Schools and clubs ask us for a full-size indoor table tennis table that one teacher can set up and clear away.
Please design a folding table in two separate rolling halves, with a removable net.

1. Volume is 10,000 tables a year. Factory cost is at most 220 euros a table, net included.
2. The playing surface is 2740 x 1525 mm and 760 mm high. The net is 152.5 mm high and adjustable.
3. A ball dropped from 300 mm rebounds about 230 mm all over the surface.
4. Each half weighs at most 55 kg, so that two people can lift it over a step.
5. One adult raises and lowers a top, lifting with no more than 120 N.
6. A folded half fits a bay 600 mm deep and 1.75 m high. It stays upright when wheeled across an 8 degree ramp.
7. A raised top locks itself in two places, and one hand can free it. A 200 N pull on its raised edge must not bring it down.
8. One raised half can stand against the net edge of the other as a rebound wall.
9. A half standing alone, ready for play, bears 800 N (an adult leaning on it) without damage or tipping.
10. Players need foot room: nothing touches the floor within 150 mm of the end line.
11. Each half can be levelled on a floor that is 10 mm out.
12. The net goes on and comes off without tools.

We make gym and school furniture. Our shop bends, saws, presses, welds and powder coats steel, turns small parts, and machines, veneers and lacquers board. Regular suppliers provide aluminium extrusions, die castings, mouldings, rubber, textiles, springs, gas struts, castors and fasteners.

---

**What a lone half has to survive**

The hard case is one half standing alone. I expect it to weigh about 50 kg. To be safe I count on only 480 N, with its centre of gravity about 715 mm from the net edge.

The wheels must sit well back from the net edge (see below). With the net-side castors trailing outward, they touch the floor 337 mm from that edge. An 800 N load 110 mm from the edge then just balances the half: 800 x 227 equals 480 x 378. All 1,280 N rests on two wheels. With the load at the side edge, 268 mm outside the wheel, that wheel carries 800 x 1,257 / 989 + 240, or about 1,260 N. I size the frame for this. At the very worst one castor carries the 800 N load plus a whole half of 55 kg, or 1,340 N. A 60 kg castor is good for only 590 N, so I use one rated for 140 kg, or 1,370 N.

**Where the top turns**

Each top tilts on a four-wheeled trolley, with its net edge swinging down. A pivot near the net edge would give a steadier table. At 250 mm from the edge, however, the panel and legs alone need about 144 N at the player's end, and the raised top stands 716 + 1,120 = 1,836 mm high. Both break the brief.

I put the pivot 553 mm from the net edge and 716 mm up. The overhang balances part of the weight. About 78 N·m remains, which is 95 N at the player's end, so no lifting spring is needed.

The overhang also makes the rebound wall possible. A raised half's wheels reach at most 210 mm in front of its playing face, and the other half's wheels stay 300 mm back from its net edge.

**Wheelbase between the bay and the ramp**

Folded, the centre of gravity is about 770 mm up and 24 mm to the net side of the uprights. Castors 150 mm either side of the uprights would tip at 7 degrees with the wheels trailing inward. At 240 mm the swinging wheels would need 611 mm of depth. At 195 mm the half tips at about 10.5 degrees and is 536 mm deep, brake pedals included.

**Legs that fold themselves**

Legs folded by hand would need a second person or a prop. Instead, a link on each side joins upright and leg, so that top, upright, link and leg form a near-parallelogram and the legs hang down as the top rises.

A true parallelogram would bring leg and link exactly into line at 90 degrees, and the legs could flip either way. I shift the pivots by 4 to 11 mm. Leg plus link then measure 905 mm across a gap of 897 mm, which is 8 mm short of dead centre.

**Keeping the feet down**

The floor alone doesn't hold the linkage: 78 N·m over 553 mm means that 141 N on the net edge would lift the feet. A locking gas strut would hold it, but costs more than two pressed strips.

I use a knee stay of 20 x 4 mm steel from the leg to the top. It rests 8 degrees past straight against a bent tab, so a push along it only seats it harder. With tipping cured, the top's moment is at worst 800 N x 553 mm less 78 N·m, or 364 N·m. Acting over an effective 211 mm, that puts about 1.7 kN into the stay. A wave washer at the knee adds friction, so that a broken knee stays broken until the user lifts.

**Board and frame**

The panel is 19 mm MDF, routed with its screw pilots and lacquered. It weighs 30 kg. A 25 mm board adds over 9 kg and takes the half past 55 kg. Aluminium composite would save weight but not money. Steel tube rails of 30 x 20 x 1.2 mm under the edges stiffen the thin board. They stop 48 mm short of the net to leave room for the clamp.

The frames are stock S235 tube, sawn, drilled in jigs, MIG welded and powder coated. Bent tube would need more tooling and save few joints. Legs and foot beams are 40 mm square with a 1.5 mm wall; uprights and posts have 2 mm. A 35 mm square spigot joins upright to post. It is the frames' weakest section: 1,260 N x 223 mm gives 281 N·m and about 110 MPa.

Frame bolts are M8, tightened on 12 mm steel sleeves. The nuts can be tight without crushing a tube, and the pivots still turn. Brackets, saddles and stays are pressed steel, since these volumes pay for dies. Their screws go at most 15 mm into the board.

**Catching the raised top**

Hand-set pins can be forgotten. Two sprung hooks under the top ride over keepers on the trolley's crossbar and drop 6 mm behind them. A 12 mm tube joins the hooks, so one hand frees both. The hooks' bases meet the crossbar and stop the top at 90 degrees.

**Holding the net**

A screw clamp is cheap but slow. I use a sprung lever under a pressed arm, which grips both halves across the joint. At a cord pull of 45 N, the half-newton net sags about 2.5 mm over 1,787 mm. A thumb screw under each post takes that out, with 6 mm up and 3 mm down. A grip of 150 N, acting 54 mm from the arm's inner end, resists about 53 N of cord pull.

**Bought parts and order of assembly**

We buy castors, levelling feet, net, cord, plugs, nylon washers and fasteners. Corner, keeper and post caps are moulded in PP, and the springs are coiled to our own sizes.

1. Weld and coat the frames, then bolt on their pivot brackets.
2. Rivet the stays and catches.
3. Lay the panel face down and screw on rails, catches and frames.
4. Add stay and links, then the posts, then the beams with their castors already fitted.
5. Stand the halves up, level them and clip on the net.

**Check against the brief**

The changes named below aren't yet in the model that follows, and all hold up its release.

1. Cost: not costed. The table must be priced with all changes, against 220 euros, before release. MDF, stock tube, pressed parts and the absence of gas struts serve it.
2. Playing sizes: met at 2740 x 1525 x 760 mm, with the net at 152.5 mm. The posts' outer faces stand 139 mm outside the side lines, not the 152.5 mm of competition rules. We must ask the buyer whether clubs need that; each arm would then grow by 13.5 mm, and the net by 27 mm.
3. Bounce: to be tested.
4. Mass: about 50 kg a half as drawn. Whether the changes fit in the remaining 5 kg is to be checked.
5. Lifting force: met, about 95 N of the 120 N allowed.
6. Folded: met, 536 mm deep (limit 600 mm) and 1,546 mm high (limit 1,750 mm) with the castors screwed fully out. It tips at about 10.5 degrees; the ramp has 8. The stabilisers, swung in, must fit in the 64 mm of depth left.
7. Locks: two, freed by one hand. With the trolley held, 200 N at the edge puts about 260 N on each hook, to be tested. A free half misses the target: it tips at about 45 N (480 x 143 / 1,533). It needs stabilisers swinging out on both sides, over 639 mm (200 x 1,533 / 480) from its centre of gravity, a label telling users to set them, and a wall catch in the bay. With high friction the top's weight may not close the hooks, and the user must push. Their ramps and springs must be eased until it does.
8. Rebound wall: to be checked with the stabilisers. The wheels stay 90 mm apart, but the raised half's centre of gravity is 27 mm behind its playing face, so its stabilisers reach 612 mm under the other half. They must run between that half's wheels and clear its stabilisers.
9. 800 N: missed near the edges. A lone half can tip at about 390 N on the net edge and about 600 N on an end corner. The net-side stabilisers must also be out in play, and both frames must stand wider, by an amount to be worked out. Set 639 mm from a raised centre of gravity that lies 536 mm behind the net edge, the stabilisers end 103 mm past that edge, so those of the two halves must pass each other. One castor can see 1,340 N and is rated for 1,370 N. Strength over the frame is to be tested, above all the stay, which sideways bending could make yield. First the frame must be recalculated with stabilisers and the stay thickened for 1.7 kN. Its strips and the gap between them already fill 14 of the 15 mm between link and upright, so its thickness must be worked out together with the wider frame.
10. Foot room: met, 182 mm where 150 mm is asked.
11. Levelling: met. Castors screw out 13 mm and feet 28 mm, for a floor 10 mm out.
12. Net without tools: met, the sprung levers open by hand.

Without brakes a half could roll on a slope, so its two castors on the player's side have them, worked by pedals. Play in the pivots lets the top sway by an estimated 3 mm.

design.py (build123d, millimetres) builds the pieces and their assembly, and ends with product, the parts list, where each made piece names the folder of its shop programs. Its other words: bodies: what moves as one, the first standing still; joins: how the copies of a body hold; joints: a tree, each at 0 in the pose drawn; after: joints that move first; stops: copies that meet at the end of a range; loops: pins that close a linkage; followers: pushed along until they touch; springs: their two ends; cables: drawn only; order: each copy with the way it comes from, and how far; show: about six seconds of the product at work; comes_out: pulls right out; carries: the load of its use; yearly: how many are made in a year; spec: the ratings, loads, sizes and flows of such a product. Part 1 of 2:

FILE: design.py
"""Folding table tennis table: two equal rolling halves and a clip-on net."""
from math import asin, atan2, cos, degrees, hypot, radians, sin, sqrt, tan
from types import SimpleNamespace

from build123d import *

# Places are those of the far half, y counted from the net; the near half is the same, turned about z.

# Top and apron; a tube's section is (width, depth, wall)
WIDTH, HALF_LENGTH, HEIGHT, BOARD, PANEL_CORNER = 1525, 1370, 760, 19, 2
EDGE, UNDER = WIDTH / 2, HEIGHT - BOARD
RAIL = RAIL_H, RAIL_W, RAIL_WALL = 30, 20, 1.2
RAIL_START = 48  # the apron stops short of the net clamp
SIDE_RAIL, END_RAIL = HALF_LENGTH - RAIL_W - RAIL_START, WIDTH - 2 * RAIL_W
NET_RAIL = 900  # passes between the uprights
RAIL_SCREWS, RAIL_MARGIN, RAIL_INSET, ACCESS = {SIDE_RAIL: 5, END_RAIL: 5, NET_RAIL: 3}, 60, 3, 9
SCREW_HOLE, PILOT, PILOT_DEPTH = 4.5, 3, 15.5  # for 4.2 x 16 screws
CAP_WALL, CAP_TONGUE, CAP_PARTING = 2, 18, 3

# Trolley and legs
TUBE, WALL = 40, 1.5
SQUARE, CROSSBAR, LINK = (TUBE, TUBE, WALL), (40, 20, WALL), (15, 20, 1.2)
COLUMN, INNER = (TUBE, TUBE, 2), (35, 35, 2)  # uprights and posts, and the spigot that slides in them
SPIGOT_X = (TUBE - INNER[0]) / 2 - COLUMN[2]  # it lies on the outer wall, which the bolts clamp to it
PLAY, BOLT_HOLE, WASHER, VENT, THIN_T, STEEL_T = 0.25, 8.5, 1.6, 4, 1.5, 2.5
LEG_X, LEG_Y, LEG_Z, TROLLEY_Y = 420, 1165, 41, 560
SHORT_SPACER, LONG_SPACER = 4, 15
LINK_X = LEG_X + TUBE / 2 + SHORT_SPACER + PLAY + LINK[0] / 2
TROLLEY_X = LINK_X + LINK[0] / 2 + PLAY + LONG_SPACER + TUBE / 2
LINK_Z, LINK_END, CROSSBAR_Z, SEAM_Z, BEAM_Z = 420, 20, 352, 295, 135
POST_Z, POST_BOLTS, BEAM_BOLTS = BEAM_Z + TUBE / 2 + STEEL_T, (235, 275), (-19, 19)
SPIGOT_Z, SPIGOT, PLUG_WELD, PLUG_WELDS = 215, 160, 7, (310, 360)  # the welds fill their holes in both walls
SADDLE_W, SADDLE_SIDE = TUBE + 2 * PLAY + 2 * STEEL_T, [(-30, 0), (-30, 38, 4), (30, 38, 4), (30, 0)]  # welded under the post
BEAM, CASTOR_Y, STUD_HOLE, STEM_HOLE, PLUG_HEAD = 446, 195, 11, 13, 2
PLATE, PLATE_T = 39, 3  # plates close the uprights and legs
DROP, TUBE_HEAD = 25, 14  # pivots under the panel, tube above them
MAIN_OFFSET, LEG_OFFSET, LINK_OFFSET = 7, 11, 4  # they keep the raised linkage 8 mm off dead centre
PIVOT_Z, MAIN_Y, HINGE_Y, LINK_Y = UNDER - DROP, TROLLEY_Y - MAIN_OFFSET, LEG_Y - LEG_OFFSET, TROLLEY_Y - LINK_OFFSET
UPRIGHT, LEG = PIVOT_Z + TUBE_HEAD - SEAM_Z, PIVOT_Z + TUBE_HEAD - LEG_Z
POST, LINK_LENGTH = SEAM_Z - POST_Z, LEG_Y - LINK_Y + 2 * LINK_END
TROLLEY_BAR, LEG_BAR = 2 * TROLLEY_X - TUBE, 2 * LEG_X - TUBE
CASTOR_H, WHEEL_D, WHEEL_W, TRAIL, PEDAL = 100, 75, 32, 28, 80
AXLE_Z, BEAM_FLOOR = WHEEL_D / 2 - CASTOR_H, BEAM_Z - TUBE / 2 - CASTOR_H
# A castor screws 5 mm in and 13 mm out, to level the half with its stay locked; its ring then clamps it to the beam
CASTOR_STEM, CASTOR_NUT, M12_PITCH, LOCK_RING, LOCK_RING_D = 40, 10, 1.75, 10, 34
FOOT_H, FOOT_STUD, FOOT_NUT, M10_PITCH = 26, 40, 8, 1.5
FOOT_NUT_Z = LEG_Z - PLATE_T - FOOT_NUT

# The frame's bolts are tightened on steel sleeves, which spare the tubes and are the pivots' journals
SLEEVE_D, SLEEVE_HOLE, END_PLAY, THRUST = 12, 12.2, 4 * PLAY, 2.5
SLEEVES = {"Foot sleeve": TUBE, "Pivot sleeve": TUBE + 2 * THRUST + 2 * PLAY,
           "Long sleeve": TUBE + LONG_SPACER + LINK[0] + END_PLAY, "Short sleeve": TUBE + SHORT_SPACER + LINK[0] + END_PLAY}

# Cross holes of the tubes, (y, z, d)
UPRIGHT_HOLES = [(-LINK_OFFSET, LINK_Z - SEAM_Z, SLEEVE_HOLE), (-MAIN_OFFSET, PIVOT_Z - SEAM_Z, SLEEVE_HOLE),
                 *[(0, z - SEAM_Z, PLUG_WELD) for z in PLUG_WELDS]]
LEG_HOLES = [(0, LINK_Z - LEG_Z, SLEEVE_HOLE), (-LEG_OFFSET, PIVOT_Z - LEG_Z, SLEEVE_HOLE)]
POST_HOLES = [(0, z - POST_Z, BOLT_HOLE) for z in POST_BOLTS]
SPIGOT_HOLES = [(0, z - SPIGOT_Z, BOLT_HOLE) for z in POST_BOLTS]
BEAM_HOLES = [(0, BEAM / 2 + y, SLEEVE_HOLE) for y in BEAM_BOLTS]
LINK_HOLES = [(0, z, SLEEVE_HOLE) for z in (LINK_END, LINK_LENGTH - LINK_END)]

# Brackets; an outline's corners are (x, y) or (x, y, radius)
BRACKET_W = SLEEVES["Pivot sleeve"] + 2 * PLAY + 2 * STEEL_T
BRACKET_SIDE = [(-55, 0), (-55, 12, 3), (-13, DROP + 12, 12), (13, DROP + 12, 12), (55, 12, 3), (55, 0)]
BRACKET_SCREWS, BRACKET_SLOT = [(x, y) for x in (-44, 44) for y in (-11, 11)], 4  # the slots take up the welded frames' width
LUG_SCREWS, RIVET_HOLE = [(x, 0) for x in (-44, -22, 22, 44)], 6.4


def turned(x, y, angle):
    return x * cos(radians(angle)) - y * sin(radians(angle)), x * sin(radians(angle)) + y * cos(radians(angle))


def torsion_spring(wire, radius, coils, leg, seat, preload, splay=0):
    """Its legs press faces that lie at seat from the pivot and splay degrees apart; free, they stand preload degrees wider."""
    reach = hypot(leg, radius + wire / 2)
    tip_angle = degrees(asin(seat / reach)) + splay / 2
    leg_angle = tip_angle - degrees(atan2(radius + wire / 2, leg))
    pitch, wrap = round(1.07 * wire, 1), 360 * coils + 180 - 2 * leg_angle
    return SimpleNamespace(**locals(), length=pitch * wrap / 360)


# Knee stay: it lies OVER degrees past straight, against the tab of its lower strip
STAY_W, STAY_R, STAY_TIP, LOWER_STAY, UPPER_STAY, OVER = 20, 6, 13, 210, 230, 8
STAY_T, KNEE_GAP, STAY_HOLE, TAB_REACH, WAVE = 4, 6, 8.2, 58, 0.5  # the rivet is set on a wave washer, for friction
# A tab is (from, to, inner face, height, thickness, bend radius)
STAY_TAB = (LOWER_STAY + TAB_REACH - 18, LOWER_STAY + TAB_REACH, STAY_W / 2 / cos(radians(OVER)) + TAB_REACH * tan(radians(OVER)),
            2 * STAY_T + KNEE_GAP + 2, STAY_T, 1.5 * STAY_T)
STAY_END = STAY_TAB[1] + STAY_R + 3
STAY_SPAN = sqrt(LOWER_STAY**2 + UPPER_STAY**2 + 2 * LOWER_STAY * UPPER_STAY * cos(radians(OVER)))
STAY_ANGLE = 180 - degrees(asin((PIVOT_Z - LINK_Z) / STAY_SPAN) - asin(UPPER_STAY * sin(radians(OVER)) / STAY_SPAN))
KNEE_Y, KNEE_Z = LEG_Y + LOWER_STAY * cos(radians(STAY_ANGLE)), LINK_Z + LOWER_STAY * sin(radians(STAY_ANGLE))
LUG_Y = LEG_Y - sqrt(STAY_SPAN**2 - (PIVOT_Z - LINK_Z) ** 2)
STAY_X = LINK_X + LINK[0] / 2 + PLAY
UPPER_X = STAY_X + STAY_T + KNEE_GAP
KNEE_GRIP = 2 * STAY_T + KNEE_GAP + WAVE
LUG_X, LUG_W = UPPER_X + STAY_T / 2, STAY_T + 2 * (KNEE_GAP + PLAY + STEEL_T)

# Storage catch: two sprung hooks under the top drop behind yellow keepers on the crossbar; one bar frees both
KEEPER_X, KEEPER_Y, KEEPER_Z = 315, TROLLEY_Y + 2, CROSSBAR_Z + CROSSBAR[0] / 2
KEEPER_W, KEEPER_T, KEEPER_H, COVER_WALL, COVER_H = 35, 4, 29, 2.5, 26.5  # the cap ends 5 mm up, clear of the weld
BARB_W, BARB, BARB_DROP, EYE_W, EYE_LENGTH = 5, 0.6, 13, 5, 6  # the cap snaps into an eye of the keeper
EYE_Z = KEEPER_H / 2 - BARB_DROP + 2 * PLAY - EYE_W / 2
CATCH_W, HEEL, HOOK_LIFT, CATCH_DEPTH, CATCH_PLAY, TAB_R = 22, 10, 18, 6, 1.5, 3
CATCH_SPRING = torsion_spring(wire=1.4, radius=4.5, coils=8, leg=40, seat=19, preload=35)
CATCH_DROP = THIN_T + HEEL
CATCH_Y = MAIN_Y - PIVOT_Z + KEEPER_Z + KEEPER_H + COVER_WALL - CATCH_DEPTH / 2
CATCH_H = DROP + MAIN_OFFSET - CROSSBAR[1] / 2  # its flanges stop the raised top on the crossbar
CATCH_SIDE = [(-55, 0), (-55, CATCH_H, 3), (68, CATCH_H, 3), (68, 0)]
CATCH_SCREWS = [(-45, 0), (-22, 0), (59, 0)]
HOOK_X = THIN_T + WASHER - CATCH_W / 2
NOSE = KEEPER_Y + KEEPER_T / 2 + COVER_WALL + CATCH_PLAY - MAIN_Y + DROP - CATCH_DROP
HOOK_TAIL = CATCH_SPRING.tip_angle - degrees(asin(HEEL / CATCH_SPRING.reach))
HOOK_TAB = (32, 58, CATCH_SPRING.seat, 18, STEEL_T, TAB_R)  # between the spring and the release bar
HOOK_OUTLINE = [
    *[(*turned(x, y, HOOK_TAIL), r) for x, y, r in [
        (8, -NOSE - 22, 1.5), (-CATCH_DEPTH / 2, -NOSE - 3.5, 1.5), (-CATCH_DEPTH / 2, -NOSE, 1.3),  # ramp
        (6, -NOSE, 1.3), (6, -14, 2), (-8, -8, 5), (-14, HEEL, 1.5), (-8, HEEL, 1.5), (0, 8, 5)]],  # throat, resting heel
    *[(*turned(x, y, HOOK_TAIL - HOOK_LIFT), r) for x, y, r in [(10, HEEL, 1.5), (17, HEEL, 3)]],  # lifted heel
    (62, -6, 3), (62, TAB_R - CATCH_SPRING.seat, 1.5), (27.5, TAB_R - CATCH_SPRING.seat, 1.3)]
RELEASE, RELEASE_D, RELEASE_WALL = 2 * KEEPER_X + CATCH_W, 12, 1
RELEASE_AT = ((HOOK_TAB[0] + HOOK_TAB[1]) / 2, -CATCH_SPRING.seat - STEEL_T - RELEASE_D / 2)

# Net clamp, x counted outward from the table's edge
ARM_W, ARM_PAD, TONGUE, CHEEK, ARM_END, ROD_X, CHAIN_X = 36, 8, 65, 39, 160, 131, 149
PIN_X, STOP_PIN, LEVER_TILT, SQUEEZE, RESERVE = 12, 18, 2.5, 10, 9  # the jaw opens SQUEEZE degrees, and could close RESERVE more
CLAMP_SPRING = torsion_spring(wire=4, radius=8.5, coils=5, leg=34, seat=22, preload=27, splay=LEVER_TILT)  # 150 N at the jaw
ARM_Z, PIN_DROP, PAD_W, PAD_LENGTH = HEIGHT + ARM_PAD + THIN_T, THIN_T + CLAMP_SPRING.seat, ARM_W - 4 * THIN_T, TONGUE - 2
ARM_SIDE = [(-TONGUE, 0), (-TONGUE, 7.5, 3), (0, 7.5, 0.8), (0, 33, 3), (CHEEK, 33, 3), (CHEEK, 12.5, 2), (ARM_END, 12.5, 4), (ARM_END, 0)]
ROD_D, CHAIN_BALL, CHAIN_PITCH = 8, 3.2, 4.3
KEYHOLE_X, KEYHOLE, CHAIN_SLOT, CHAIN_SEAT = CHAIN_X + 5.5, 3.8, 2.2, 2.5
BALL_DROP = sqrt(CHAIN_BALL**2 - CHAIN_SEAT**2) / 2
LEVER_W, LEVER_NOSE = ARM_W - 2 * THIN_T - END_PLAY, 13
STOP_SLOT = (STOP_PIN, PIN_DROP + STOP_PIN * sin(radians(RESERVE + LEVER_TILT)) - 0.4,
             PIN_DROP - STOP_PIN * sin(radians(SQUEEZE - LEVER_TILT)) + 0.4, 7)  # x, top, bottom, width
LEVER_SIDE = [(-34, 0), (-34, LEVER_NOSE, 2), (-8, LEVER_NOSE, 2), (-8, 34, 7), (25, 34, 4), (50, 9, 70), (106, 5, 1), (106, 0)]
JAW_X, JAW_PAD = -23, (18, 50)  # it bridges the joint and grips both halves

# Net post: the knob lifts the rod, whose cap carries the cord and slides in a slot of the post's back
NET_POST_W, NET_POST_D, NET_POST, POST_BACK, POST_SLOT, POST_SLOT_DEPTH = 18, 15, 132, 8, 3.6, 19
NET_POST_SIDE = [(0, 0), (0, NET_POST_D, 1), (NET_POST, NET_POST_D, 1), (NET_POST, 0)]
NET_DOWN, NET_UP, M5_PITCH, KNOB_STEM = 3, 6, 0.8, 20
CLINCH_H, CLINCH_HOLE, ROD_BORE = 2, 6.4, 5.2
CAP_Z, CAP_D, CAP_GUIDE, CAP_SEAT, CAP_GRIP = ARM_Z + NET_POST + NET_DOWN, 12, 16, 4.5, 0.1
ROD_Z, KNOB_Z = ARM_Z + CLINCH_H + NET_DOWN, ARM_Z - THIN_T - NET_UP
ROD, ROD_SOCKET = CAP_Z + CAP_SEAT - ROD_Z, KNOB_Z + KNOB_STEM - ROD_Z

# Net
NET_TOP, NET_BOTTOM, TAPE, SLEEVE_X = HEIGHT + 152.5, ARM_Z + 0.5, 12, 866
MESH_X, MESH_Z, YARN, CLOTH, SEAM = 12, 10, 1, 0.5, 10
NET_LENGTH, CORD_Z, FERRULE_Z = 2 * (SLEEVE_X + SEAM), NET_TOP - CLOTH - YARN / 2 - 0.2, 802

UP = (Align.CENTER, Align.CENTER, Align.MIN)
DOWN = (Align.CENTER, Align.CENTER, Align.MAX)
SIDES = (-1, 1)


def side_view(x, y, z, angle=0):
    """A piece's z points along +x."""
    return Pos(x, y, z) * Location(Plane.YZ) * Rot(0, 0, angle)


def outline(corners):
    with BuildSketch() as sketch:
        Polygon(*[corner[:2] for corner in corners], align=None)
        for x, y, *radius in corners:
            if radius:
                fillet(sketch.vertices().sort_by_distance((x, y, 0))[0], *radius)
    return sketch.sketch


def tube(section, length, holes=(), sleeved=False):
    """Steel tube along z with cross holes (y, z, d); if sleeved, they are opened for a sleeve in the -x wall."""
    width, depth, wall = section
    with BuildPart() as part:
        with BuildSketch():
            RectangleRounded(width, depth, 2 * wall)
            RectangleRounded(width - 2 * wall, depth - 2 * wall, wall, mode=Mode.SUBTRACT)
        extrude(amount=length)
        for y, z, d in holes:
            with Locations(side_view(0, y, z)):
                Hole(d / 2)
                if sleeved:
                    Cylinder(SLEEVE_HOLE / 2, width, align=DOWN, mode=Mode.SUBTRACT)
    return part.part


def channel(width, t, side, screws=(), pins=()):
    """U bent from sheet, its back on z = 0, with screw holes (x, y) in the back and pin holes (x, z, d) in the flanges."""
    with BuildPart() as part:
        with BuildSketch(Plane.YZ), Locations((0, 50)):
            RectangleRounded(width, 100, 2 * t)
            RectangleRounded(width - 2 * t, 100 - 2 * t, t, mode=Mode.SUBTRACT)
        extrude(amount=200, both=True)
        with BuildSketch(Plane.XZ):
            add(outline(side))
            for x, z, d in pins:
                with Locations((x, z)):
                    Circle(d / 2, mode=Mode.SUBTRACT)
        extrude(amount=width, both=True, mode=Mode.INTERSECT)
        for x, y in screws:
            with Locations((x, y)):
                Hole(SCREW_HOLE / 2)
    return part.part


def tab(start, end, inner, height, t, radius):
    """Tab bent up from the -y edge of a flat piece."""
    with BuildPart() as part:
        with BuildSketch(Plane.YZ.offset(start)):
            add(outline([(radius - inner + 3, 0), (radius - inner + 3, t), (-inner, t, radius), (-inner, height),
                         (-inner - t, height), (-inner - t, 0, radius + t)]))
        extrude(amount=end - start, dir=(1, 0, 0))
        fillet(part.edges().filter_by(Axis.Y).group_by(Axis.Z)[-1], 2)
    return part.part


def rail_holes(length):
    count = RAIL_SCREWS[length]
    return [RAIL_MARGIN + i * (length - 2 * RAIL_MARGIN) / (count - 1) for i in range(count)]


def make_panel():
    with BuildPart() as panel:
        with BuildSketch(), Locations((0, HALF_LENGTH / 2)):
            RectangleRounded(WIDTH, HALF_LENGTH, PANEL_CORNER)
        extrude(amount=BOARD)
        with Locations(*PILOTS):
            Cylinder(PILOT / 2, PILOT_DEPTH, align=UP, mode=Mode.SUBTRACT)
    return panel.part


def make_rail(length):
    with BuildPart() as rail:
        add(tube(RAIL, length))
        with Locations(*[side_view(0, RAIL_INSET, z) for z in rail_holes(length)]):
            Hole(SCREW_HOLE / 2)
            Cylinder(ACCESS / 2, RAIL_H, align=DOWN, mode=Mode.SUBTRACT)  # lets the screw's head through
    return rail.part


def make_side_rail():
    return make_rail(SIDE_RAIL)


def make_end_rail():
    return make_rail(END_RAIL)


def make_net_rail():
    return make_rail(NET_RAIL)


def make_corner_cap():
    half, gap = RAIL_W / 2, RAIL_WALL + PLAY
    with BuildPart() as cap:
        with BuildSketch(Plane.XY.offset(-CAP_PARTING)) as block:
            add(outline([(-half, -half), (half, -half), (half, half, 7), (-half, half)]))
        extrude(amount=CAP_PARTING)
        extrude(block.sketch.faces()[0], amount=CAP_PARTING - RAIL_H, taper=0.6)
        fillet(cap.faces().sort_by(Axis.Z)[0].edges(), 1)
        for way in ((-1, 0, 0), (0, -1, 0)):  # cross-shaped tongues into both rails
            with BuildSketch(Plane((0, 0, -CAP_PARTING), x_dir=Vector(0, 0, 1).cross(Vector(way)), z_dir=way)):
                Rectangle(RAIL_W - 2 * gap, CAP_WALL, align=(Align.CENTER, Align.MAX))
                Polygon((-0.9, CAP_PARTING + gap - RAIL_H), (0.9, CAP_PARTING + gap - RAIL_H), (1.2, 0), (1.2, CAP_PARTING - gap),
                        (-1.2, CAP_PARTING - gap), (-1.2, 0), align=None)
            extrude(amount=half + CAP_TONGUE)
            with Locations(Plane(Vector(way) * (half + CAP_TONGUE) - (0, 0, CAP_PARTING), z_dir=Vector(way) - (0, 0, 0.05))):
                Box(60, 60, 5, align=UP, mode=Mode.SUBTRACT)  # draft on the tongue's end
        with BuildSketch():
            core = half - CAP_WALL
            add(outline([(-core, -core, 1), (core, -core, 1), (core, core, 5), (-core, core, 1)]))
        extrude(amount=CAP_WALL - RAIL_H, taper=1, mode=Mode.SUBTRACT)
    return cap.part


def make_upright():
    return tube(COLUMN, UPRIGHT, UPRIGHT_HOLES)


def make_spigot():
    return tube(INNER, SPIGOT, SPIGOT_HOLES, sleeved=True)


def make_post():
    return tube(COLUMN, POST, POST_HOLES, sleeved=True)


def make_saddle():
    return channel(SADDLE_W, STEEL_T, SADDLE_SIDE, pins=[(x, POST_Z - BEAM_Z, BOLT_HOLE) for x in BEAM_BOLTS])


def make_leg():
    return tube(SQUARE, LEG, LEG_HOLES)


def make_link():
    return tube(LINK, LINK_LENGTH, LINK_HOLES)


def make_crossbar(length):
    with BuildPart() as bar:
        add(tube(CROSSBAR, length))
        with Locations(side_view(0, 0, length / 2)):
            Cylinder(VENT / 2, TUBE, align=DOWN, mode=Mode.SUBTRACT)  # vent for welding
    return bar.part


def make_trolley_bar():
    return make_crossbar(TROLLEY_BAR)


def make_leg_bar():
    return make_crossbar(LEG_BAR)


def make_beam():
    with BuildPart() as beam:
        add(tube(SQUARE, BEAM, BEAM_HOLES))
        with BuildSketch(Plane.XZ), Locations((0, BEAM / 2 - CASTOR_Y), (0, BEAM / 2 + CASTOR_Y)):
            Circle(STEM_HOLE / 2)
        extrude(amount=TUBE, mode=Mode.SUBTRACT)
    return beam.part


def make_leg_plate():
    with BuildPart() as plate:
        with BuildSketch():
            RectangleRounded(PLATE, PLATE, PLATE_T)
            Circle(STUD_HOLE / 2, mode=Mode.SUBTRACT)
        extrude(amount=PLATE_T)
    return plate.part


def make_head_plate():
    with BuildPart() as plate:
        with BuildSketch():
            RectangleRounded(PLATE, PLATE, PLATE_T)
        extrude(amount=WALL)
    return plate.part


def make_sleeve(name):
    with BuildPart() as sleeve:
        Cylinder(SLEEVE_D / 2, SLEEVES[name], align=UP)
        Hole(SLEEVE_D / 2 - WALL)
    return sleeve.part


def make_foot_sleeve():
    return make_sleeve("Foot sleeve")


def make_pivot_sleeve():
    return make_sleeve("Pivot sleeve")


def make_long_sleeve():
    return make_sleeve("Long sleeve")


def make_short_sleeve():
    return make_sleeve("Short sleeve")


def make_pivot_bracket():
    with BuildPart() as bracket:
        add(channel(BRACKET_W, STEEL_T, BRACKET_SIDE, pins=[(0, DROP, BOLT_HOLE)]))
        with BuildSketch(), Locations(*BRACKET_SCREWS):
            SlotCenterToCenter(BRACKET_SLOT, SCREW_HOLE, rotation=90)
        extrude(amount=STEEL_T, mode=Mode.SUBTRACT)
    return bracket.part


def make_stay_lug():
    return channel(LUG_W, STEEL_T, BRACKET_SIDE, LUG_SCREWS, [(0, DROP, STAY_HOLE)])


def make_lower_stay():
    with BuildPart() as stay:
        with BuildSketch():
            with Locations(((STAY_END - STAY_TIP) / 2, 0)):
                RectangleRounded(STAY_END + STAY_TIP, STAY_W, STAY_R)
            with Locations((0, 0), (LOWER_STAY, 0)):
                Circle(STAY_HOLE / 2, mode=Mode.SUBTRACT)
        extrude(amount=STAY_T)
        add(tab(*STAY_TAB))
    return stay.part

def make_upper_stay():
    with BuildPart() as stay:
        with BuildSketch(), Locations((UPPER_STAY / 2, 0)):
            RectangleRounded(UPPER_STAY + 2 * STAY_TIP, STAY_W, STAY_R)
            with GridLocations(UPPER_STAY, 0, 2, 1):
                Circle(STAY_HOLE / 2, mode=Mode.SUBTRACT)
        extrude(amount=STAY_T)
    return stay.part


def make_keeper():
    with BuildPart() as keeper:
        with BuildSketch():
            RectangleRounded(KEEPER_W, KEEPER_H, KEEPER_T / 2)
            with Locations((0, EYE_Z)):
                SlotCenterToCenter(EYE_LENGTH, EYE_W, mode=Mode.SUBTRACT)
        extrude(amount=KEEPER_T)
    return keeper.part


def barb_window():
    # room for the mould's pin that forms the barbs' backs
    with BuildPart() as window:
        with BuildSketch(Plane.XY.offset(-BARB_DROP)):
            Rectangle(BARB_W, KEEPER_T + 4 * PLAY)
        extrude(amount=BARB_DROP + COVER_WALL + 1, taper=-0.6)
    return window.part

def make_keeper_cap():
    """Origin on the keeper's top face."""
    with BuildPart() as cap:
        with BuildSketch(Plane.XY.offset(COVER_WALL - COVER_H)):
            RectangleRounded(KEEPER_W + 2 * COVER_WALL, KEEPER_T + 2 * COVER_WALL, 1.5)
        extrude(amount=COVER_H, taper=0.6)
        fillet(cap.faces().sort_by(Axis.Z)[-1].edges(), 1)
        with BuildSketch():
            Rectangle(KEEPER_W + 2 * PLAY, KEEPER_T + 2 * PLAY)
        extrude(amount=-COVER_H, taper=-0.6, mode=Mode.SUBTRACT)
        add(barb_window(), mode=Mode.SUBTRACT)
        tip, root = KEEPER_T / 2 - BARB, KEEPER_T / 2 + 3 * PLAY
        with BuildSketch(Plane.YZ), Locations((0, -BARB_DROP)):
            Polygon((tip, 0), (tip, -0.6), (root, -3.6), (root, 0), align=None)
            mirror(about=Plane.YZ)
        extrude(amount=BARB_W / 2, both=True)
    return cap.part


def make_catch_base():
    return channel(CATCH_W, THIN_T, CATCH_SIDE, CATCH_SCREWS, [(0, CATCH_DROP, RIVET_HOLE)])


def make_catch_hook():
    with BuildPart() as hook:
        with BuildSketch():
            add(outline(HOOK_OUTLINE))
            Circle(RIVET_HOLE / 2, mode=Mode.SUBTRACT)
        extrude(amount=STEEL_T, dir=(0, 0, 1))
        add(tab(*HOOK_TAB))
    return hook.part


def make_release_bar():
    with BuildPart() as bar:
        Cylinder(RELEASE_D / 2, RELEASE, align=UP)
        Hole(RELEASE_D / 2 - RELEASE_WALL)
    return bar.part


def spring_leg(spring, side):
    """Root and tip of the leg on the +y (1) or -y (-1) side."""
    return [Vector(*turned(x, side * spring.radius, side * spring.leg_angle), 0 if side > 0 else spring.length) for x in (0, spring.leg)]


def make_spring(spring):
    with BuildPart() as coil:
        with BuildLine():
            Helix(spring.pitch, spring.length, spring.radius)
        with BuildSketch(Plane.XZ), Locations((spring.radius, 0)):
            Circle(spring.wire / 2)
        sweep(is_frenet=True)
    with BuildPart() as part:
        add(coil.part, rotation=(0, 0, 90 + spring.leg_angle))
        for side in SIDES:
            root, tip = spring_leg(spring, side)
            with BuildSketch(Plane(root, z_dir=tip - root)):
                Circle(spring.wire / 2)
            extrude(amount=spring.leg)
    return part.part


def make_catch_spring():
    return make_spring(CATCH_SPRING)


def make_clamp_spring():
    return make_spring(CLAMP_SPRING)


def make_clamp_arm():
    with BuildPart() as arm:
        add(channel(ARM_W, THIN_T, ARM_SIDE, pins=[(x, PIN_DROP, RIVET_HOLE) for x in (PIN_X, PIN_X + STOP_PIN)]))
        with BuildSketch():
            with Locations((ROD_X, 0)):
                Circle(CLINCH_HOLE / 2)
            with Locations((KEYHOLE_X, 0)):  # the cord's ball chain hooks in here
                Circle(KEYHOLE / 2)
            with Locations((CHAIN_X, 0)):
                Circle(CHAIN_SEAT / 2)
            SlotCenterPoint(((CHAIN_X + KEYHOLE_X) / 2, 0), (CHAIN_X, 0), CHAIN_SLOT)
        extrude(amount=THIN_T, mode=Mode.SUBTRACT)
    return arm.part


def make_clamp_lever():
    x, top, bottom, width = STOP_SLOT
    with BuildPart() as lever:
        add(channel(LEVER_W, THIN_T, LEVER_SIDE, pins=[(0, PIN_DROP, RIVET_HOLE)]))
        with BuildSketch(Plane.XZ), Locations((x, (top + bottom) / 2)):
            SlotCenterToCenter(top - bottom, width, rotation=90)  # the second rivet ends the stroke both ways
        extrude(amount=LEVER_W, both=True, mode=Mode.SUBTRACT)
    return lever.part


def make_arm_pad():
    with BuildPart() as pad:
        with BuildSketch():
            RectangleRounded(PAD_LENGTH, PAD_W, 3)
        extrude(amount=ARM_PAD)
    return pad.part


def make_jaw_pad():
    """Origin level with the lever's flanges: the head lies on them, the plug between them. Its top lies flat under the panel."""
    height = (UNDER - ARM_Z + PIN_DROP) / cos(radians(LEVER_TILT)) + PIN_DROP - LEVER_NOSE + JAW_X * tan(radians(LEVER_TILT))
    with BuildPart() as pad:
        for width, length in ((JAW_PAD[1], height + 2), (LEVER_W - 4 * THIN_T, THIN_T - LEVER_NOSE)):
            with BuildSketch():
                RectangleRounded(JAW_PAD[0], width, 2)
            extrude(amount=length, taper=1)
        split(bisect_by=Plane(Location((0, 0, height), (0, -LEVER_TILT, 0))), keep=Keep.BOTTOM)
    return pad.part


def make_net_post():
    with BuildPart() as post:
        add(channel(NET_POST_W, THIN_T, NET_POST_SIDE))
        with BuildSketch(), Locations((NET_POST, 0)):
            SlotOverall(2 * POST_SLOT_DEPTH, POST_SLOT)
        extrude(amount=THIN_T, mode=Mode.SUBTRACT)
    return post.part


def make_net_rod():
    with BuildPart() as rod:
        Cylinder(ROD_D / 2, ROD, align=UP)
        Cylinder(ROD_BORE / 2, ROD_SOCKET, align=UP, mode=Mode.SUBTRACT)  # stands on the knob's tip
    return rod.part


def make_post_cap():
    """Origin on the rod's axis, under the flange."""
    groove, back = CORD_Z - YARN / 2 - CAP_Z, POST_BACK + PLAY
    with BuildPart() as cap:
        with BuildSketch(), Locations((POST_BACK - NET_POST_D, 0)):
            RectangleRounded(NET_POST_D + 3, NET_POST_W, 2, align=(Align.MIN, Align.CENTER))
        extrude(amount=2)
        with BuildSketch():
            Circle(CAP_D / 2)
        extrude(amount=groove + 1.7, taper=1)
        fillet(cap.edges().sort_by(Axis.Z)[-1], 1.5)
        with BuildSketch():  # boss, and a T that takes the cord's pull to the post's back
            Circle(CAP_D / 2)
            Rectangle(back + 1, POST_SLOT - 2 * PLAY, align=(Align.MIN, Align.CENTER))
            with Locations((back + 1.1, 0)):
                Rectangle(2.2, 10)
        extrude(amount=-CAP_GUIDE, taper=0.6)
        with Locations((0, 0, CAP_SEAT)):
            Cylinder((ROD_D - CAP_GRIP) / 2, ROD, align=DOWN, mode=Mode.SUBTRACT)
        with BuildSketch(Plane.XY.offset(CAP_SEAT - 3)):  # leads the rod into its seat
            Circle((ROD_D - CAP_GRIP) / 2)
        extrude(amount=-CAP_GUIDE - CAP_SEAT, taper=-0.6, mode=Mode.SUBTRACT)
        with Locations((0, 0, groove)):
            Box(CAP_D, 2, 3, align=UP, mode=Mode.SUBTRACT)  # guides the cord
    return cap.part


# Bought parts

def turned_part(*profile):
    with BuildPart() as part:
        with BuildSketch(Plane.XZ):
            add(outline(profile))
        revolve(axis=Axis.Z)
    return part.part


def ring(bore, outside, height):
    return turned_part((bore / 2, 0), (outside / 2, 0), (outside / 2, height), (bore / 2, height))


def hexagon(flats, height, bore=0):
    with BuildPart() as part:
        with BuildSketch():
            RegularPolygon(flats / 2, 6, major_radius=False)
        extrude(amount=height)
        add(turned_part((bore / 2, 0), (flats / 2, 0), (flats * 0.6, 1), (flats * 0.6, height - 1), (flats / 2, height),
                        (bore / 2, height)), mode=Mode.INTERSECT)
    return part.part


def make_bolt(length):
    with BuildPart() as bolt:
        add(hexagon(13, 5.3))
        Cylinder(4, length, align=DOWN)
        chamfer(bolt.edges().sort_by(Axis.Z)[0], 0.6)
    return bolt.part


def make_lock_nut():
    with BuildPart() as nut:
        add(hexagon(13, 6.8, 8))
        add(turned_part((4, 6.8), (6.1, 6.8), (6.1, 9.2, 1), (4, 9.2)))
    return nut.part


def make_screw():
    return turned_part((0, -16), (0.4, -16), (2.1, -12.6), (2.1, 0), (4, 0), (4, 3.5, 1.5), (0, 3.5))


def make_rivet(d, grip):
    """Semi-tubular, as set: only the rim of its hollow tip is rolled over, so the shank doesn't swell."""
    head, height, roll, rim, bore = 0.9 * d, 0.3 * d, 0.75 * d, 0.15 * d, 0.35 * d
    with BuildPart() as rivet:
        with BuildSketch(Plane.XZ):
            with BuildLine():
                Polyline((head, height / 4), (head, 0), (d / 2, 0), (d / 2, -grip), (roll, -grip), (roll - rim, -grip - rim),
                         (bore + rim, -grip - rim), (bore, -grip), (0, rim - grip), (0, height))
                TangentArc((0, height), (head, height / 4), tangent=(1, 0))
            make_face()
        revolve(axis=Axis.Z)
    return rivet.part


def make_plug(section):
    width, depth, wall = section
    with BuildPart() as plug:
        with BuildSketch():
            RectangleRounded(width, depth, 2 * wall)
        extrude(amount=PLUG_HEAD)
        fillet(plug.faces().sort_by(Axis.Z)[-1].edges(), 1)
        with BuildSketch():
            RectangleRounded(width - 2 * wall, depth - 2 * wall, wall)
            Rectangle(width - 2 * wall - 4, depth - 2 * wall - 4, mode=Mode.SUBTRACT)
        extrude(amount=-12)
    return plug.part


def knurled(part, d, z, flutes):
    with BuildPart() as knob:
        add(part)
        with Locations((0, 0, z)), PolarLocations(d / 2 + 0.3, flutes):
            Cylinder(1, 12, mode=Mode.SUBTRACT)
    return knob.part


def make_lock_ring():
    return knurled(turned_part((6, 0), (10, 0), (LOCK_RING_D / 2, 4), (LOCK_RING_D / 2, LOCK_RING, 1), (6, LOCK_RING)), LOCK_RING_D, 5, 20)


def make_castor_head():
    return turned_part((0, CASTOR_STEM), (5, CASTOR_STEM), (6, CASTOR_STEM - 1), (6, 0), (14, 0), (20, -2, 3), (20, -6), (6, -6), (6, -16.4),
                       (8.5, -16.4), (8.5, -18.4), (0, -18.4))


def make_castor_fork():
    half = WHEEL_W / 2
    with BuildPart() as fork:
        with BuildSketch(Plane.XY.offset(-14)), Locations((40, 0)):
            SlotCenterToCenter(80, WHEEL_W + 10)
        extrude(amount=-70)
        with BuildSketch(Plane.XY.offset(-16)), Locations((40, 0)):
            SlotCenterToCenter(80, WHEEL_W + 6)
        extrude(amount=-70, mode=Mode.SUBTRACT)
        with BuildSketch(Plane.XZ):
            add(outline([(-22, -14), (TRAIL + 8, -14, 3), (TRAIL + 10, AXLE_Z - 10, 8), (TRAIL - 8, AXLE_Z - 10, 8), (4, -38, 15), (-22, -32)]))
        extrude(amount=WHEEL_W, both=True, mode=Mode.INTERSECT)
        add(turned_part((6.1, -6.2), (17, -6.2), (21, -8, 1), (21, -12, 1), (17, -14), (6.1, -14)))  # ball race
        Cylinder(6.1, 40, mode=Mode.SUBTRACT)
        for s in SIDES:  # thread guards and axle
            with Locations(Location((TRAIL, 0, AXLE_Z), (90 * s, 0, 0))):
                add(turned_part((0, 0), (4, 0), (4, half + 0.3), (21, half + 0.3), (19, half + 3), (6.5, half + 3), (6.5, half + 7.5, 2),
                                (0, half + 7.5)))
    return fork.part


def make_castor_wheel():
    return turned_part((4.1, -WHEEL_W / 2), (WHEEL_D / 2, -WHEEL_W / 2, 9), (WHEEL_D / 2, WHEEL_W / 2, 9), (4.1, WHEEL_W / 2))


def make_castor_brake():
    """Pedal and shoe, released; it lies under the fork's top."""
    with BuildPart() as brake:
        with BuildSketch(Plane.XZ):
            add(outline([(14, -16), (40, -16), (PEDAL, -8, 1.5), (PEDAL, -12, 1.5), (42, -20), (34, -23), (22, -23), (14, -20)]))
        extrude(amount=11, both=True)
    return brake.part


def make_foot():
    return turned_part((0, 0), (23, 0, 2), (22, 6), (14, FOOT_H, 4), (5, FOOT_H), (5, 8), (0, 8))


def make_foot_stud():
    return turned_part((0, 8), (5, 8), (5, FOOT_H + FOOT_STUD, 1), (0, FOOT_H + FOOT_STUD))


def make_thumb_screw():
    return knurled(turned_part((0, -KNOB_STEM), (2.5, -KNOB_STEM), (2.5, 0), (4.5, 0), (4.5, 9), (10, 11, 2), (10, 19, 3), (0, 19)), 20, 15, 16)


def make_clinch_nut():
    return turned_part((2.5, -0.9), (CLINCH_HOLE / 2, -0.9), (CLINCH_HOLE / 2, 0), (4.35, 0), (4.35, CLINCH_H), (2.5, CLINCH_H))


def make_mesh():
    height = CORD_Z - YARN - NET_BOTTOM - CLOTH
    with BuildPart() as mesh:
        cells = GridLocations(MESH_X, MESH_Z, int(NET_LENGTH / MESH_X) - 1, int(height / MESH_Z) - 1)
        cell = Wire.make_rect(MESH_X - YARN, MESH_Z - YARN)
        extrude(Face(Wire.make_rect(NET_LENGTH, height), [place * cell for place in cells]), amount=YARN, dir=(0, 0, 1))
    return Plane.XZ * Pos(0, height / 2 + CLOTH, -YARN / 2) * mesh.part


def make_binding():
    """Tape folded over an edge of the mesh, the fold on z = 0."""
    with BuildPart() as binding:
        with BuildSketch(Plane.YZ):
            Rectangle(YARN + 2 * CLOTH, TAPE, align=(Align.CENTER, Align.MIN))
            with Locations((0, CLOTH)):
                Rectangle(YARN, TAPE, align=(Align.CENTER, Align.MIN), mode=Mode.SUBTRACT)
        extrude(amount=NET_LENGTH / 2, both=True)
    return binding.part


def make_net_sleeve():
    """Origin on the rod's axis."""
    start, neck, height = SLEEVE_X - EDGE - ROD_X, YARN / 2 + CLOTH, NET_TOP - NET_BOTTOM
    with BuildPart() as sleeve:
        with BuildSketch():
            for grow, mode in ((CLOTH, Mode.ADD), (0, Mode.SUBTRACT)):
                radius, half = ROD_D / 2 + 0.1 + grow, neck + grow
                Circle(radius, mode=mode)
                Polygon((start, -half), (start + SEAM, -half), turned(radius, 0, -100), turned(radius, 0, 100), (start + SEAM, half),
                        (start, half), align=None, mode=mode)
        extrude(amount=height)
        for z, clear in ((0, ROD_Z - NET_BOTTOM), (height, NET_TOP - CAP_Z + CAP_GUIDE + NET_DOWN + 1)):
            with Locations((0, 0, z)):
                Box(CAP_D + 4, 20, 2 * clear, mode=Mode.SUBTRACT)  # clears the knob's nut and the post's cap
    return sleeve.part


def make_ball_chain():
    """Origin under the arm's back, where one ball bears."""
    first = -BALL_DROP - 8 * CHAIN_PITCH
    with BuildPart() as chain:
        with Locations((0, 0, first)):
            Cylinder(0.4, FERRULE_Z - ARM_Z + THIN_T - first, align=UP)
            with Locations(*[(0, 0, i * CHAIN_PITCH) for i in range(16)]):
                Sphere(CHAIN_BALL / 2)
    return chain.part


def make_ferrule():
    return turned_part((0, 0), (2, 0), (3.2, 12, 1), (YARN / 2, 12), (YARN / 2, 3), (0, 3))


# Where the copies of one half sit

def facing(side, x, y, z, way=1):
    """On the left (-1) or right (1), a piece's z pointing outward (1) or inward (-1)."""
    return Location((side * x, y, z), (0, 90 * side * way, 0))


def under(x, y):
    return Location(Plane((x, y, UNDER), x_dir=(0, 1, 0), z_dir=(0, 0, -1)))


def lying(x, y, z, heading):
    """A tube's x points up, its length along heading."""
    return Location(Plane((x, y, z), x_dir=(0, 0, 1), z_dir=heading))


def ends(place, length):
    return [place * Rot(180, 0, 0), place * Pos(0, 0, length)]


def both_sides(x, y, z):
    return [Pos(s * x, y, z) for s in SIDES]


RAIL_X, RAIL_Y, RAIL_Z = EDGE - RAIL_W / 2, HALF_LENGTH - RAIL_W / 2, UNDER - RAIL_H / 2
SIDE_RAILS = [lying(s * RAIL_X, RAIL_START + SIDE_RAIL * (s > 0), RAIL_Z, (0, -s, 0)) for s in SIDES]
END_RAIL_AT = lying(-END_RAIL / 2, RAIL_Y, RAIL_Z, (1, 0, 0))
NET_RAIL_AT = lying(-NET_RAIL / 2, RAIL_START + RAIL_W / 2, RAIL_Z, (1, 0, 0))
CATCHES = [under(s * KEEPER_X, CATCH_Y) for s in SIDES]
HOOKS = [side_view(s * KEEPER_X + HOOK_X, CATCH_Y, UNDER - CATCH_DROP) for s in SIDES]
PIVOTS = [(s, x, y) for x, y in ((TROLLEY_X, MAIN_Y), (LEG_X, HINGE_Y)) for s in SIDES]
BRACKETS = [under(s * x, y) for s, x, y in PIVOTS]
CATCH_SPRINGS = [place * Location((0, 0, STEEL_T + CATCH_SPRING.wire / 2 + 2 * PLAY), (0, 0, -HOOK_TAIL)) for place in HOOKS]
LUG_AT = under(LUG_X, LUG_Y)
SCREWS = [
    *[place * Location((RAIL_H / 2 - RAIL_WALL, RAIL_INSET, z), (0, -90, 0))
      for place, length in zip([*SIDE_RAILS, END_RAIL_AT, NET_RAIL_AT], (SIDE_RAIL, SIDE_RAIL, END_RAIL, NET_RAIL)) for z in rail_holes(length)],
    *[place * Pos(x, y, STEEL_T) for place in BRACKETS for x, y in BRACKET_SCREWS],
    *[place * Pos(x, y, THIN_T) for place in CATCHES for x, y in CATCH_SCREWS],
    *[LUG_AT * Pos(x, y, STEEL_T) for x, y in LUG_SCREWS]]
PILOTS = [(place.position.X, place.position.Y) for place in SCREWS]
T_FEET = [Location((s * TROLLEY_X, TROLLEY_Y, 0), (0, 0, 90 - 90 * s)) for s in SIDES]  # x points outward
BEAMS = [place * Location((0, BEAM / 2, BEAM_Z), (90, 0, 0)) for place in T_FEET]
LINKS = [Location((s * LINK_X, LEG_Y + LINK_END, LINK_Z), (90, 0, 0)) for s in SIDES]
CASTORS = [Location((s * TROLLEY_X, TROLLEY_Y + e * CASTOR_Y, CASTOR_H), (0, 0, 90 * e)) for s in SIDES for e in SIDES]
WHEELS = [place * Location((TRAIL, 0, AXLE_Z), (90, 0, 0)) for place in CASTORS]
FEET = both_sides(LEG_X, LEG_Y, 0)

BOLTED = [  # bolt, sleeve, body, side, x at the head, x at the nut, y, z
    row for s in SIDES for row in [
        *[("Foot bolt", "Foot sleeve", "trolley", s, TROLLEY_X + TUBE / 2, TROLLEY_X - TUBE / 2 - COLUMN[2] - INNER[2], TROLLEY_Y, z)
          for z in POST_BOLTS],
        *[("Foot bolt", "Foot sleeve", "trolley", s, TROLLEY_X + SADDLE_W / 2, TROLLEY_X - SADDLE_W / 2, TROLLEY_Y + y, BEAM_Z) for y in BEAM_BOLTS],
        *[("Pivot bolt", "Pivot sleeve", "top", s, x + BRACKET_W / 2, x - BRACKET_W / 2, y, PIVOT_Z) for side, x, y in PIVOTS if side == s],
        ("Long link bolt", "Long sleeve", "trolley", s, TROLLEY_X + TUBE / 2 + 2 * PLAY, LINK_X - LINK[0] / 2 - PLAY, LINK_Y, LINK_Z),
        ("Short link bolt", "Short sleeve", "lower stay" if s > 0 else "legs", s, STAY_X + STAY_T * (s > 0),
         STAY_X - SLEEVES["Short sleeve"], LEG_Y, LINK_Z)]
] + [("Lug bolt", None, "top", 1, LUG_X + LUG_W / 2, LUG_X - LUG_W / 2, LUG_Y, PIVOT_Z)]  # its lock nut is left snug
HALF = {
    "Panel": [Pos(0, 0, UNDER)], "Side rail": SIDE_RAILS, "End rail": [END_RAIL_AT], "Net rail": [NET_RAIL_AT],
    "Corner cap": [Location((s * RAIL_X, RAIL_Y, UNDER), (0, 0, 45 - 45 * s)) for s in SIDES],
    "Rail plug": [ends(place, SIDE_RAIL)[i] for i, place in enumerate(SIDE_RAILS)] + ends(NET_RAIL_AT, NET_RAIL),
    "Pivot bracket": BRACKETS, "Stay lug": [LUG_AT], "Screw": SCREWS,

    "Thrust washer": [facing(s, x + way * TUBE / 2, y, PIVOT_Z, way) for s, x, y in PIVOTS for way in SIDES],
    "Release bar": [side_view(-RELEASE / 2, CATCH_Y, UNDER - CATCH_DROP, -HOOK_TAIL) * Pos(RELEASE_AT)],
    "Catch base": CATCHES, "Catch hook": [place * Rot(0, 0, -HOOK_TAIL) for place in HOOKS], "Catch spring": CATCH_SPRINGS,
    "Catch rivet": [side_view(s * KEEPER_X + CATCH_W / 2, CATCH_Y, UNDER - CATCH_DROP) for s in SIDES],
    "Catch washer": [place * Pos(0, 0, -WASHER) for place in HOOKS],
    "Knee spacer": [side_view(STAY_X + STAY_T, KNEE_Y, KNEE_Z), *[side_view(UPPER_X + x, LUG_Y, PIVOT_Z) for x in (-KNEE_GAP, STAY_T)]],
    "Lower stay": [side_view(STAY_X, LEG_Y, LINK_Z, STAY_ANGLE)], "Upper stay": [side_view(UPPER_X, KNEE_Y, KNEE_Z, STAY_ANGLE - OVER)],
    "Knee spring": [side_view(UPPER_X + STAY_T, KNEE_Y, KNEE_Z)], "Knee rivet": [side_view(STAY_X + KNEE_GRIP, KNEE_Y, KNEE_Z)],
    "Upright": both_sides(TROLLEY_X, TROLLEY_Y, SEAM_Z), "Spigot": [place * Pos(SPIGOT_X, 0, SPIGOT_Z) for place in T_FEET],
    "Head plate": [place for x, y in ((TROLLEY_X, TROLLEY_Y), (LEG_X, LEG_Y)) for place in both_sides(x, y, PIVOT_Z + TUBE_HEAD)],
    "Trolley bar": [lying(-TROLLEY_BAR / 2, TROLLEY_Y, CROSSBAR_Z, (1, 0, 0))],
    "Keeper": [place * Rot(90, 0, 0) for place in both_sides(KEEPER_X, KEEPER_Y + KEEPER_T / 2, KEEPER_Z + KEEPER_H / 2)],
    "Keeper cap": both_sides(KEEPER_X, KEEPER_Y, KEEPER_Z + KEEPER_H),
    "Post": [place * Pos(0, 0, POST_Z) for place in T_FEET], "Saddle": [place * Location((0, 0, POST_Z), (180, 0, 90)) for place in T_FEET],
    "Beam": BEAMS, "Beam plug": [end for place in BEAMS for end in ends(place, BEAM)],
    "Castor nut": [place * Pos(0, 0, BEAM_FLOOR + WALL) for place in CASTORS],
    "Lock ring": [place * Pos(0, 0, BEAM_FLOOR - LOCK_RING) for place in CASTORS],
    "Castor head": CASTORS, "Castor fork": CASTORS, "Castor wheel": WHEELS, "Castor brake": CASTORS[1::2],  # on the player's side
    "Leg": both_sides(LEG_X, LEG_Y, LEG_Z), "Leg bar": [lying(-LEG_BAR / 2, LEG_Y, CROSSBAR_Z, (1, 0, 0))],
    "Leg plate": both_sides(LEG_X, LEG_Y, LEG_Z - PLATE_T), "Foot nut": both_sides(LEG_X, LEG_Y, FOOT_NUT_Z), "Foot": FEET, "Foot stud": FEET,
    "Link": LINKS, "Link plug": [end for place in LINKS for end in ends(place, LINK_LENGTH)],
    "Long spacer": [facing(s, TROLLEY_X - TUBE / 2, LINK_Y, LINK_Z, -1) for s in SIDES],
    "Short spacer": [facing(s, LEG_X + TUBE / 2, LEG_Y, LINK_Z) for s in SIDES],
    **{name: [facing(s, head + WASHER, y, z) for bolt, _, _, s, head, _, y, z in BOLTED if bolt == name] for name, *_ in BOLTED},
    **{name: [facing(s, nut + (STEEL_T + PLAY) * (z in (PIVOT_Z, BEAM_Z)), y, z) for _, sleeve, _, s, _, nut, y, z in BOLTED if sleeve == name]
       for name in SLEEVES},  # in a bracket or saddle it lies between the flanges
    "Washer": [place for *_, s, head, nut, y, z in BOLTED for place in (facing(s, head, y, z), facing(s, nut, y, z, -1))],
    "Lock nut": [facing(s, nut - WASHER, y, z, -1) for *_, s, _, nut, y, z in BOLTED]}
LEVER_PIN = Pos(EDGE + PIN_X, 0, ARM_Z - PIN_DROP)
LEVER_AT = LEVER_PIN * Rot(0, LEVER_TILT, 0) * Pos(0, 0, -PIN_DROP)
CLAMP = {  # the right-hand net clamp; the left one is the same, turned about z
    "Clamp arm": [Location((EDGE, 0, ARM_Z), (180, 0, 0))], "Arm pad": [Pos(EDGE - TONGUE + PAD_LENGTH / 2, 0, HEIGHT)],
    "Clamp lever": [LEVER_AT], "Jaw pad": [LEVER_AT * Pos(JAW_X, 0, LEVER_NOSE)],
    "Clamp spring": [LEVER_PIN * Rot(0, LEVER_TILT / 2, 0) * Location((0, CLAMP_SPRING.length / 2, 0), (90, 0, 0))],
    "Clamp rivet": [LEVER_PIN * Location((x, -ARM_W / 2, 0), (90, 0, 0)) for x in (0, STOP_PIN)],
    "Net post": [Location((EDGE + ROD_X + POST_BACK, 0, ARM_Z), (0, -90, 0))], "Net rod": [Pos(EDGE + ROD_X, 0, ROD_Z)],
    "Post cap": [Pos(EDGE + ROD_X, 0, CAP_Z)], "Thumb screw": [Location((EDGE + ROD_X, 0, KNOB_Z), (180, 0, 0))],
    "Knob nut": [Pos(EDGE + ROD_X, 0, ARM_Z)], "Net sleeve": [Pos(EDGE + ROD_X, 0, NET_BOTTOM)],
    "Ball chain": [Pos(EDGE + CHAIN_X, 0, ARM_Z - THIN_T)], "Ferrule": [Pos(EDGE + CHAIN_X, 0, FERRULE_Z)]}
PLACES = HALF | CLAMP
TURNS = (Rot(0, 0, 0), Rot(0, 0, 180))  # far half and right clamp, near half and left clamp


def copies(name, piece):
    return [turn * place * piece for turn in TURNS for place in PLACES[name]]


if __name__ == "__main__":
    assembly = Compound(children=[
        *copies("Panel", make_panel()),  # Panel
        *copies("Side rail", make_side_rail()),  # Side rail
        *copies("End rail", make_end_rail()),  # End rail
        *copies("Net rail", make_net_rail()),  # Net rail
        *copies("Corner cap", make_corner_cap()),  # Corner cap
        *copies("Rail plug", make_plug(RAIL)),  # Rail plug
        *copies("Pivot bracket", make_pivot_bracket()),  # Pivot bracket
        *copies("Thrust washer", ring(13, 24, THRUST)),  # Thrust washer
        *copies("Stay lug", make_stay_lug()),  # Stay lug
        *copies("Screw", make_screw()),  # Screw
        *copies("Catch base", make_catch_base()),  # Catch base
        *copies("Catch hook", make_catch_hook()),  # Catch hook
        *copies("Release bar", make_release_bar()),  # Release bar
        *copies("Catch spring", make_catch_spring()),  # Catch spring
        *copies("Catch rivet", make_rivet(6, CATCH_W)),  # Catch rivet
        *copies("Catch washer", ring(6.4, 12, WASHER)),  # Catch washer
        *copies("Lower stay", make_lower_stay()),  # Lower stay
        *copies("Upper stay", make_upper_stay()),  # Upper stay
        *copies("Knee spacer", ring(8.4, 16, KNEE_GAP)),  # Knee spacer
        *copies("Knee spring", ring(8.4, 16, WAVE)),  # Knee spring
        *copies("Knee rivet", make_rivet(8, KNEE_GRIP)),  # Knee rivet
        *copies("Upright", make_upright()),  # Upright
        *copies("Head plate", make_head_plate()),  # Head plate
        *copies("Spigot", make_spigot()),  # Spigot
        *copies("Trolley bar", make_trolley_bar()),  # Trolley bar
        *copies("Keeper", make_keeper()),  # Keeper
        *copies("Keeper cap", make_keeper_cap()),  # Keeper cap
        *copies("Post", make_post()),  # Post
        *copies("Saddle", make_saddle()),  # Saddle
        *copies("Beam", make_beam()),  # Beam
        *copies("Beam plug", make_plug(SQUARE)),  # Beam plug
        *copies("Castor nut", hexagon(19, CASTOR_NUT, 12)),  # Castor nut
        *copies("Lock ring", make_lock_ring()),  # Lock ring
        *copies("Castor head", make_castor_head()),  # Castor head
        *copies("Castor fork", make_castor_fork()),  # Castor fork
        *copies("Castor wheel", make_castor_wheel()),  # Castor wheel
        *copies("Castor brake", make_castor_brake()),  # Castor brake
        *copies("Leg", make_leg()),  # Leg
        *copies("Leg bar", make_leg_bar()),  # Leg bar
        *copies("Leg plate", make_leg_plate()),  # Leg plate
        *copies("Foot nut", hexagon(17, FOOT_NUT, 10)),  # Foot nut
        *copies("Foot", make_foot()),  # Foot
        *copies("Foot stud", make_foot_stud()),  # Foot stud
        *copies("Link", make_link()),  # Link
        *copies("Link plug", make_plug(LINK)),  # Link plug
        *copies("Long spacer", ring(12.5, 18, LONG_SPACER)),  # Long spacer
        *copies("Short spacer", ring(12.5, 18, SHORT_SPACER)),  # Short spacer
        *copies("Foot sleeve", make_foot_sleeve()),  # Foot sleeve
        *copies("Pivot sleeve", make_pivot_sleeve()),  # Pivot sleeve
        *copies("Long sleeve", make_long_sleeve()),  # Long sleeve
        *copies("Short sleeve", make_short_sleeve()),  # Short sleeve
        *copies("Foot bolt", make_bolt(60)),  # Foot bolt
        *copies("Pivot bolt", make_bolt(65)),  # Pivot bolt
        *copies("Long link bolt", make_bolt(90)),  # Long link bolt
        *copies("Short link bolt", make_bolt(80)),  # Short link bolt
        *copies("Lug bolt", make_bolt(40)),  # Lug bolt
        *copies("Washer", ring(8.4, 16, WASHER)),  # Washer
        *copies("Lock nut", make_lock_nut()),  # Lock nut
        *copies("Clamp arm", make_clamp_arm()),  # Clamp arm
        *copies("Arm pad", make_arm_pad()),  # Arm pad
        *copies("Clamp lever", make_clamp_lever()),  # Clamp lever
        *copies("Jaw pad", make_jaw_pad()),  # Jaw pad
        *copies("Clamp spring", make_clamp_spring()),  # Clamp spring
        *copies("Clamp rivet", make_rivet(6, ARM_W)),  # Clamp rivet
        *copies("Net post", make_net_post()),  # Net post
        *copies("Net rod", make_net_rod()),  # Net rod
        *copies("Post cap", make_post_cap()),  # Post cap
        *copies("Thumb screw", make_thumb_screw()),  # Thumb screw
        *copies("Knob nut", make_clinch_nut()),  # Knob nut
        *copies("Net sleeve", make_net_sleeve()),  # Net sleeve
        *copies("Ball chain", make_ball_chain()),  # Ball chain
        *copies("Ferrule", make_ferrule()),  # Ferrule
        Pos(0, 0, NET_BOTTOM) * make_mesh(),  # Net mesh-1
        Location((0, 0, NET_TOP), (180, 0, 0)) * make_binding(),  # Net tape-1
        Pos(0, 0, NET_BOTTOM) * make_binding(),  # Net hem-1
    ])


# What the pieces are made of, and how they work together

def made(name, material, finish, **more):
    return {name: {"folder": name.lower().replace(" ", "_"), "material": material, "finish": finish, **more}}


def bought(name, label, material, finish, grams, *thread):
    threads = [dict(zip(("male", "d", "pitch", "from", "to"), (*thread[:3], [0, 0, thread[3]], [0, 0, thread[4]])))] if thread else []
    return {name: {"bought": label, "material": material, "finish": finish, "grams": grams, "threads": threads}}


def rivet(name, d, length, grip, grams):
    return {name: {"bought": f"semi-tubular rivet {d} x {length}, oval head, steel, grips {grip:g}", "material": "zinc steel",
                   "finish": "zinc steel", "grams": grams, "set": True}}


TUBE_STEEL, SHEET_STEEL, STRONG_STEEL = "mild steel S235", "steel DC01", "structural steel S355"
GREY, BLACK, RED, SILVER = "#59606a paint", "#232326 paint", "#a82320 paint", "#d6dae6 paint"
CASTOR = "swivel castor 75 x 32, polyurethane tyre, stem M12 x 40, thread guards, 140 kg, every second one with pedal brake"
LEVELLER = "levelling foot M10 x 40, conical base 46, 150 kg"
NET, CORD = "table tennis net, knitted nylon, taped, with end sleeves", "net cord with ball chain ends"
PIECES = [
    made("Panel", "MDF", "#235040 paint"),
    *[made(name, TUBE_STEEL, BLACK) for name in ("Side rail", "End rail", "Net rail")], made("Net rod", TUBE_STEEL, "blackened steel"),
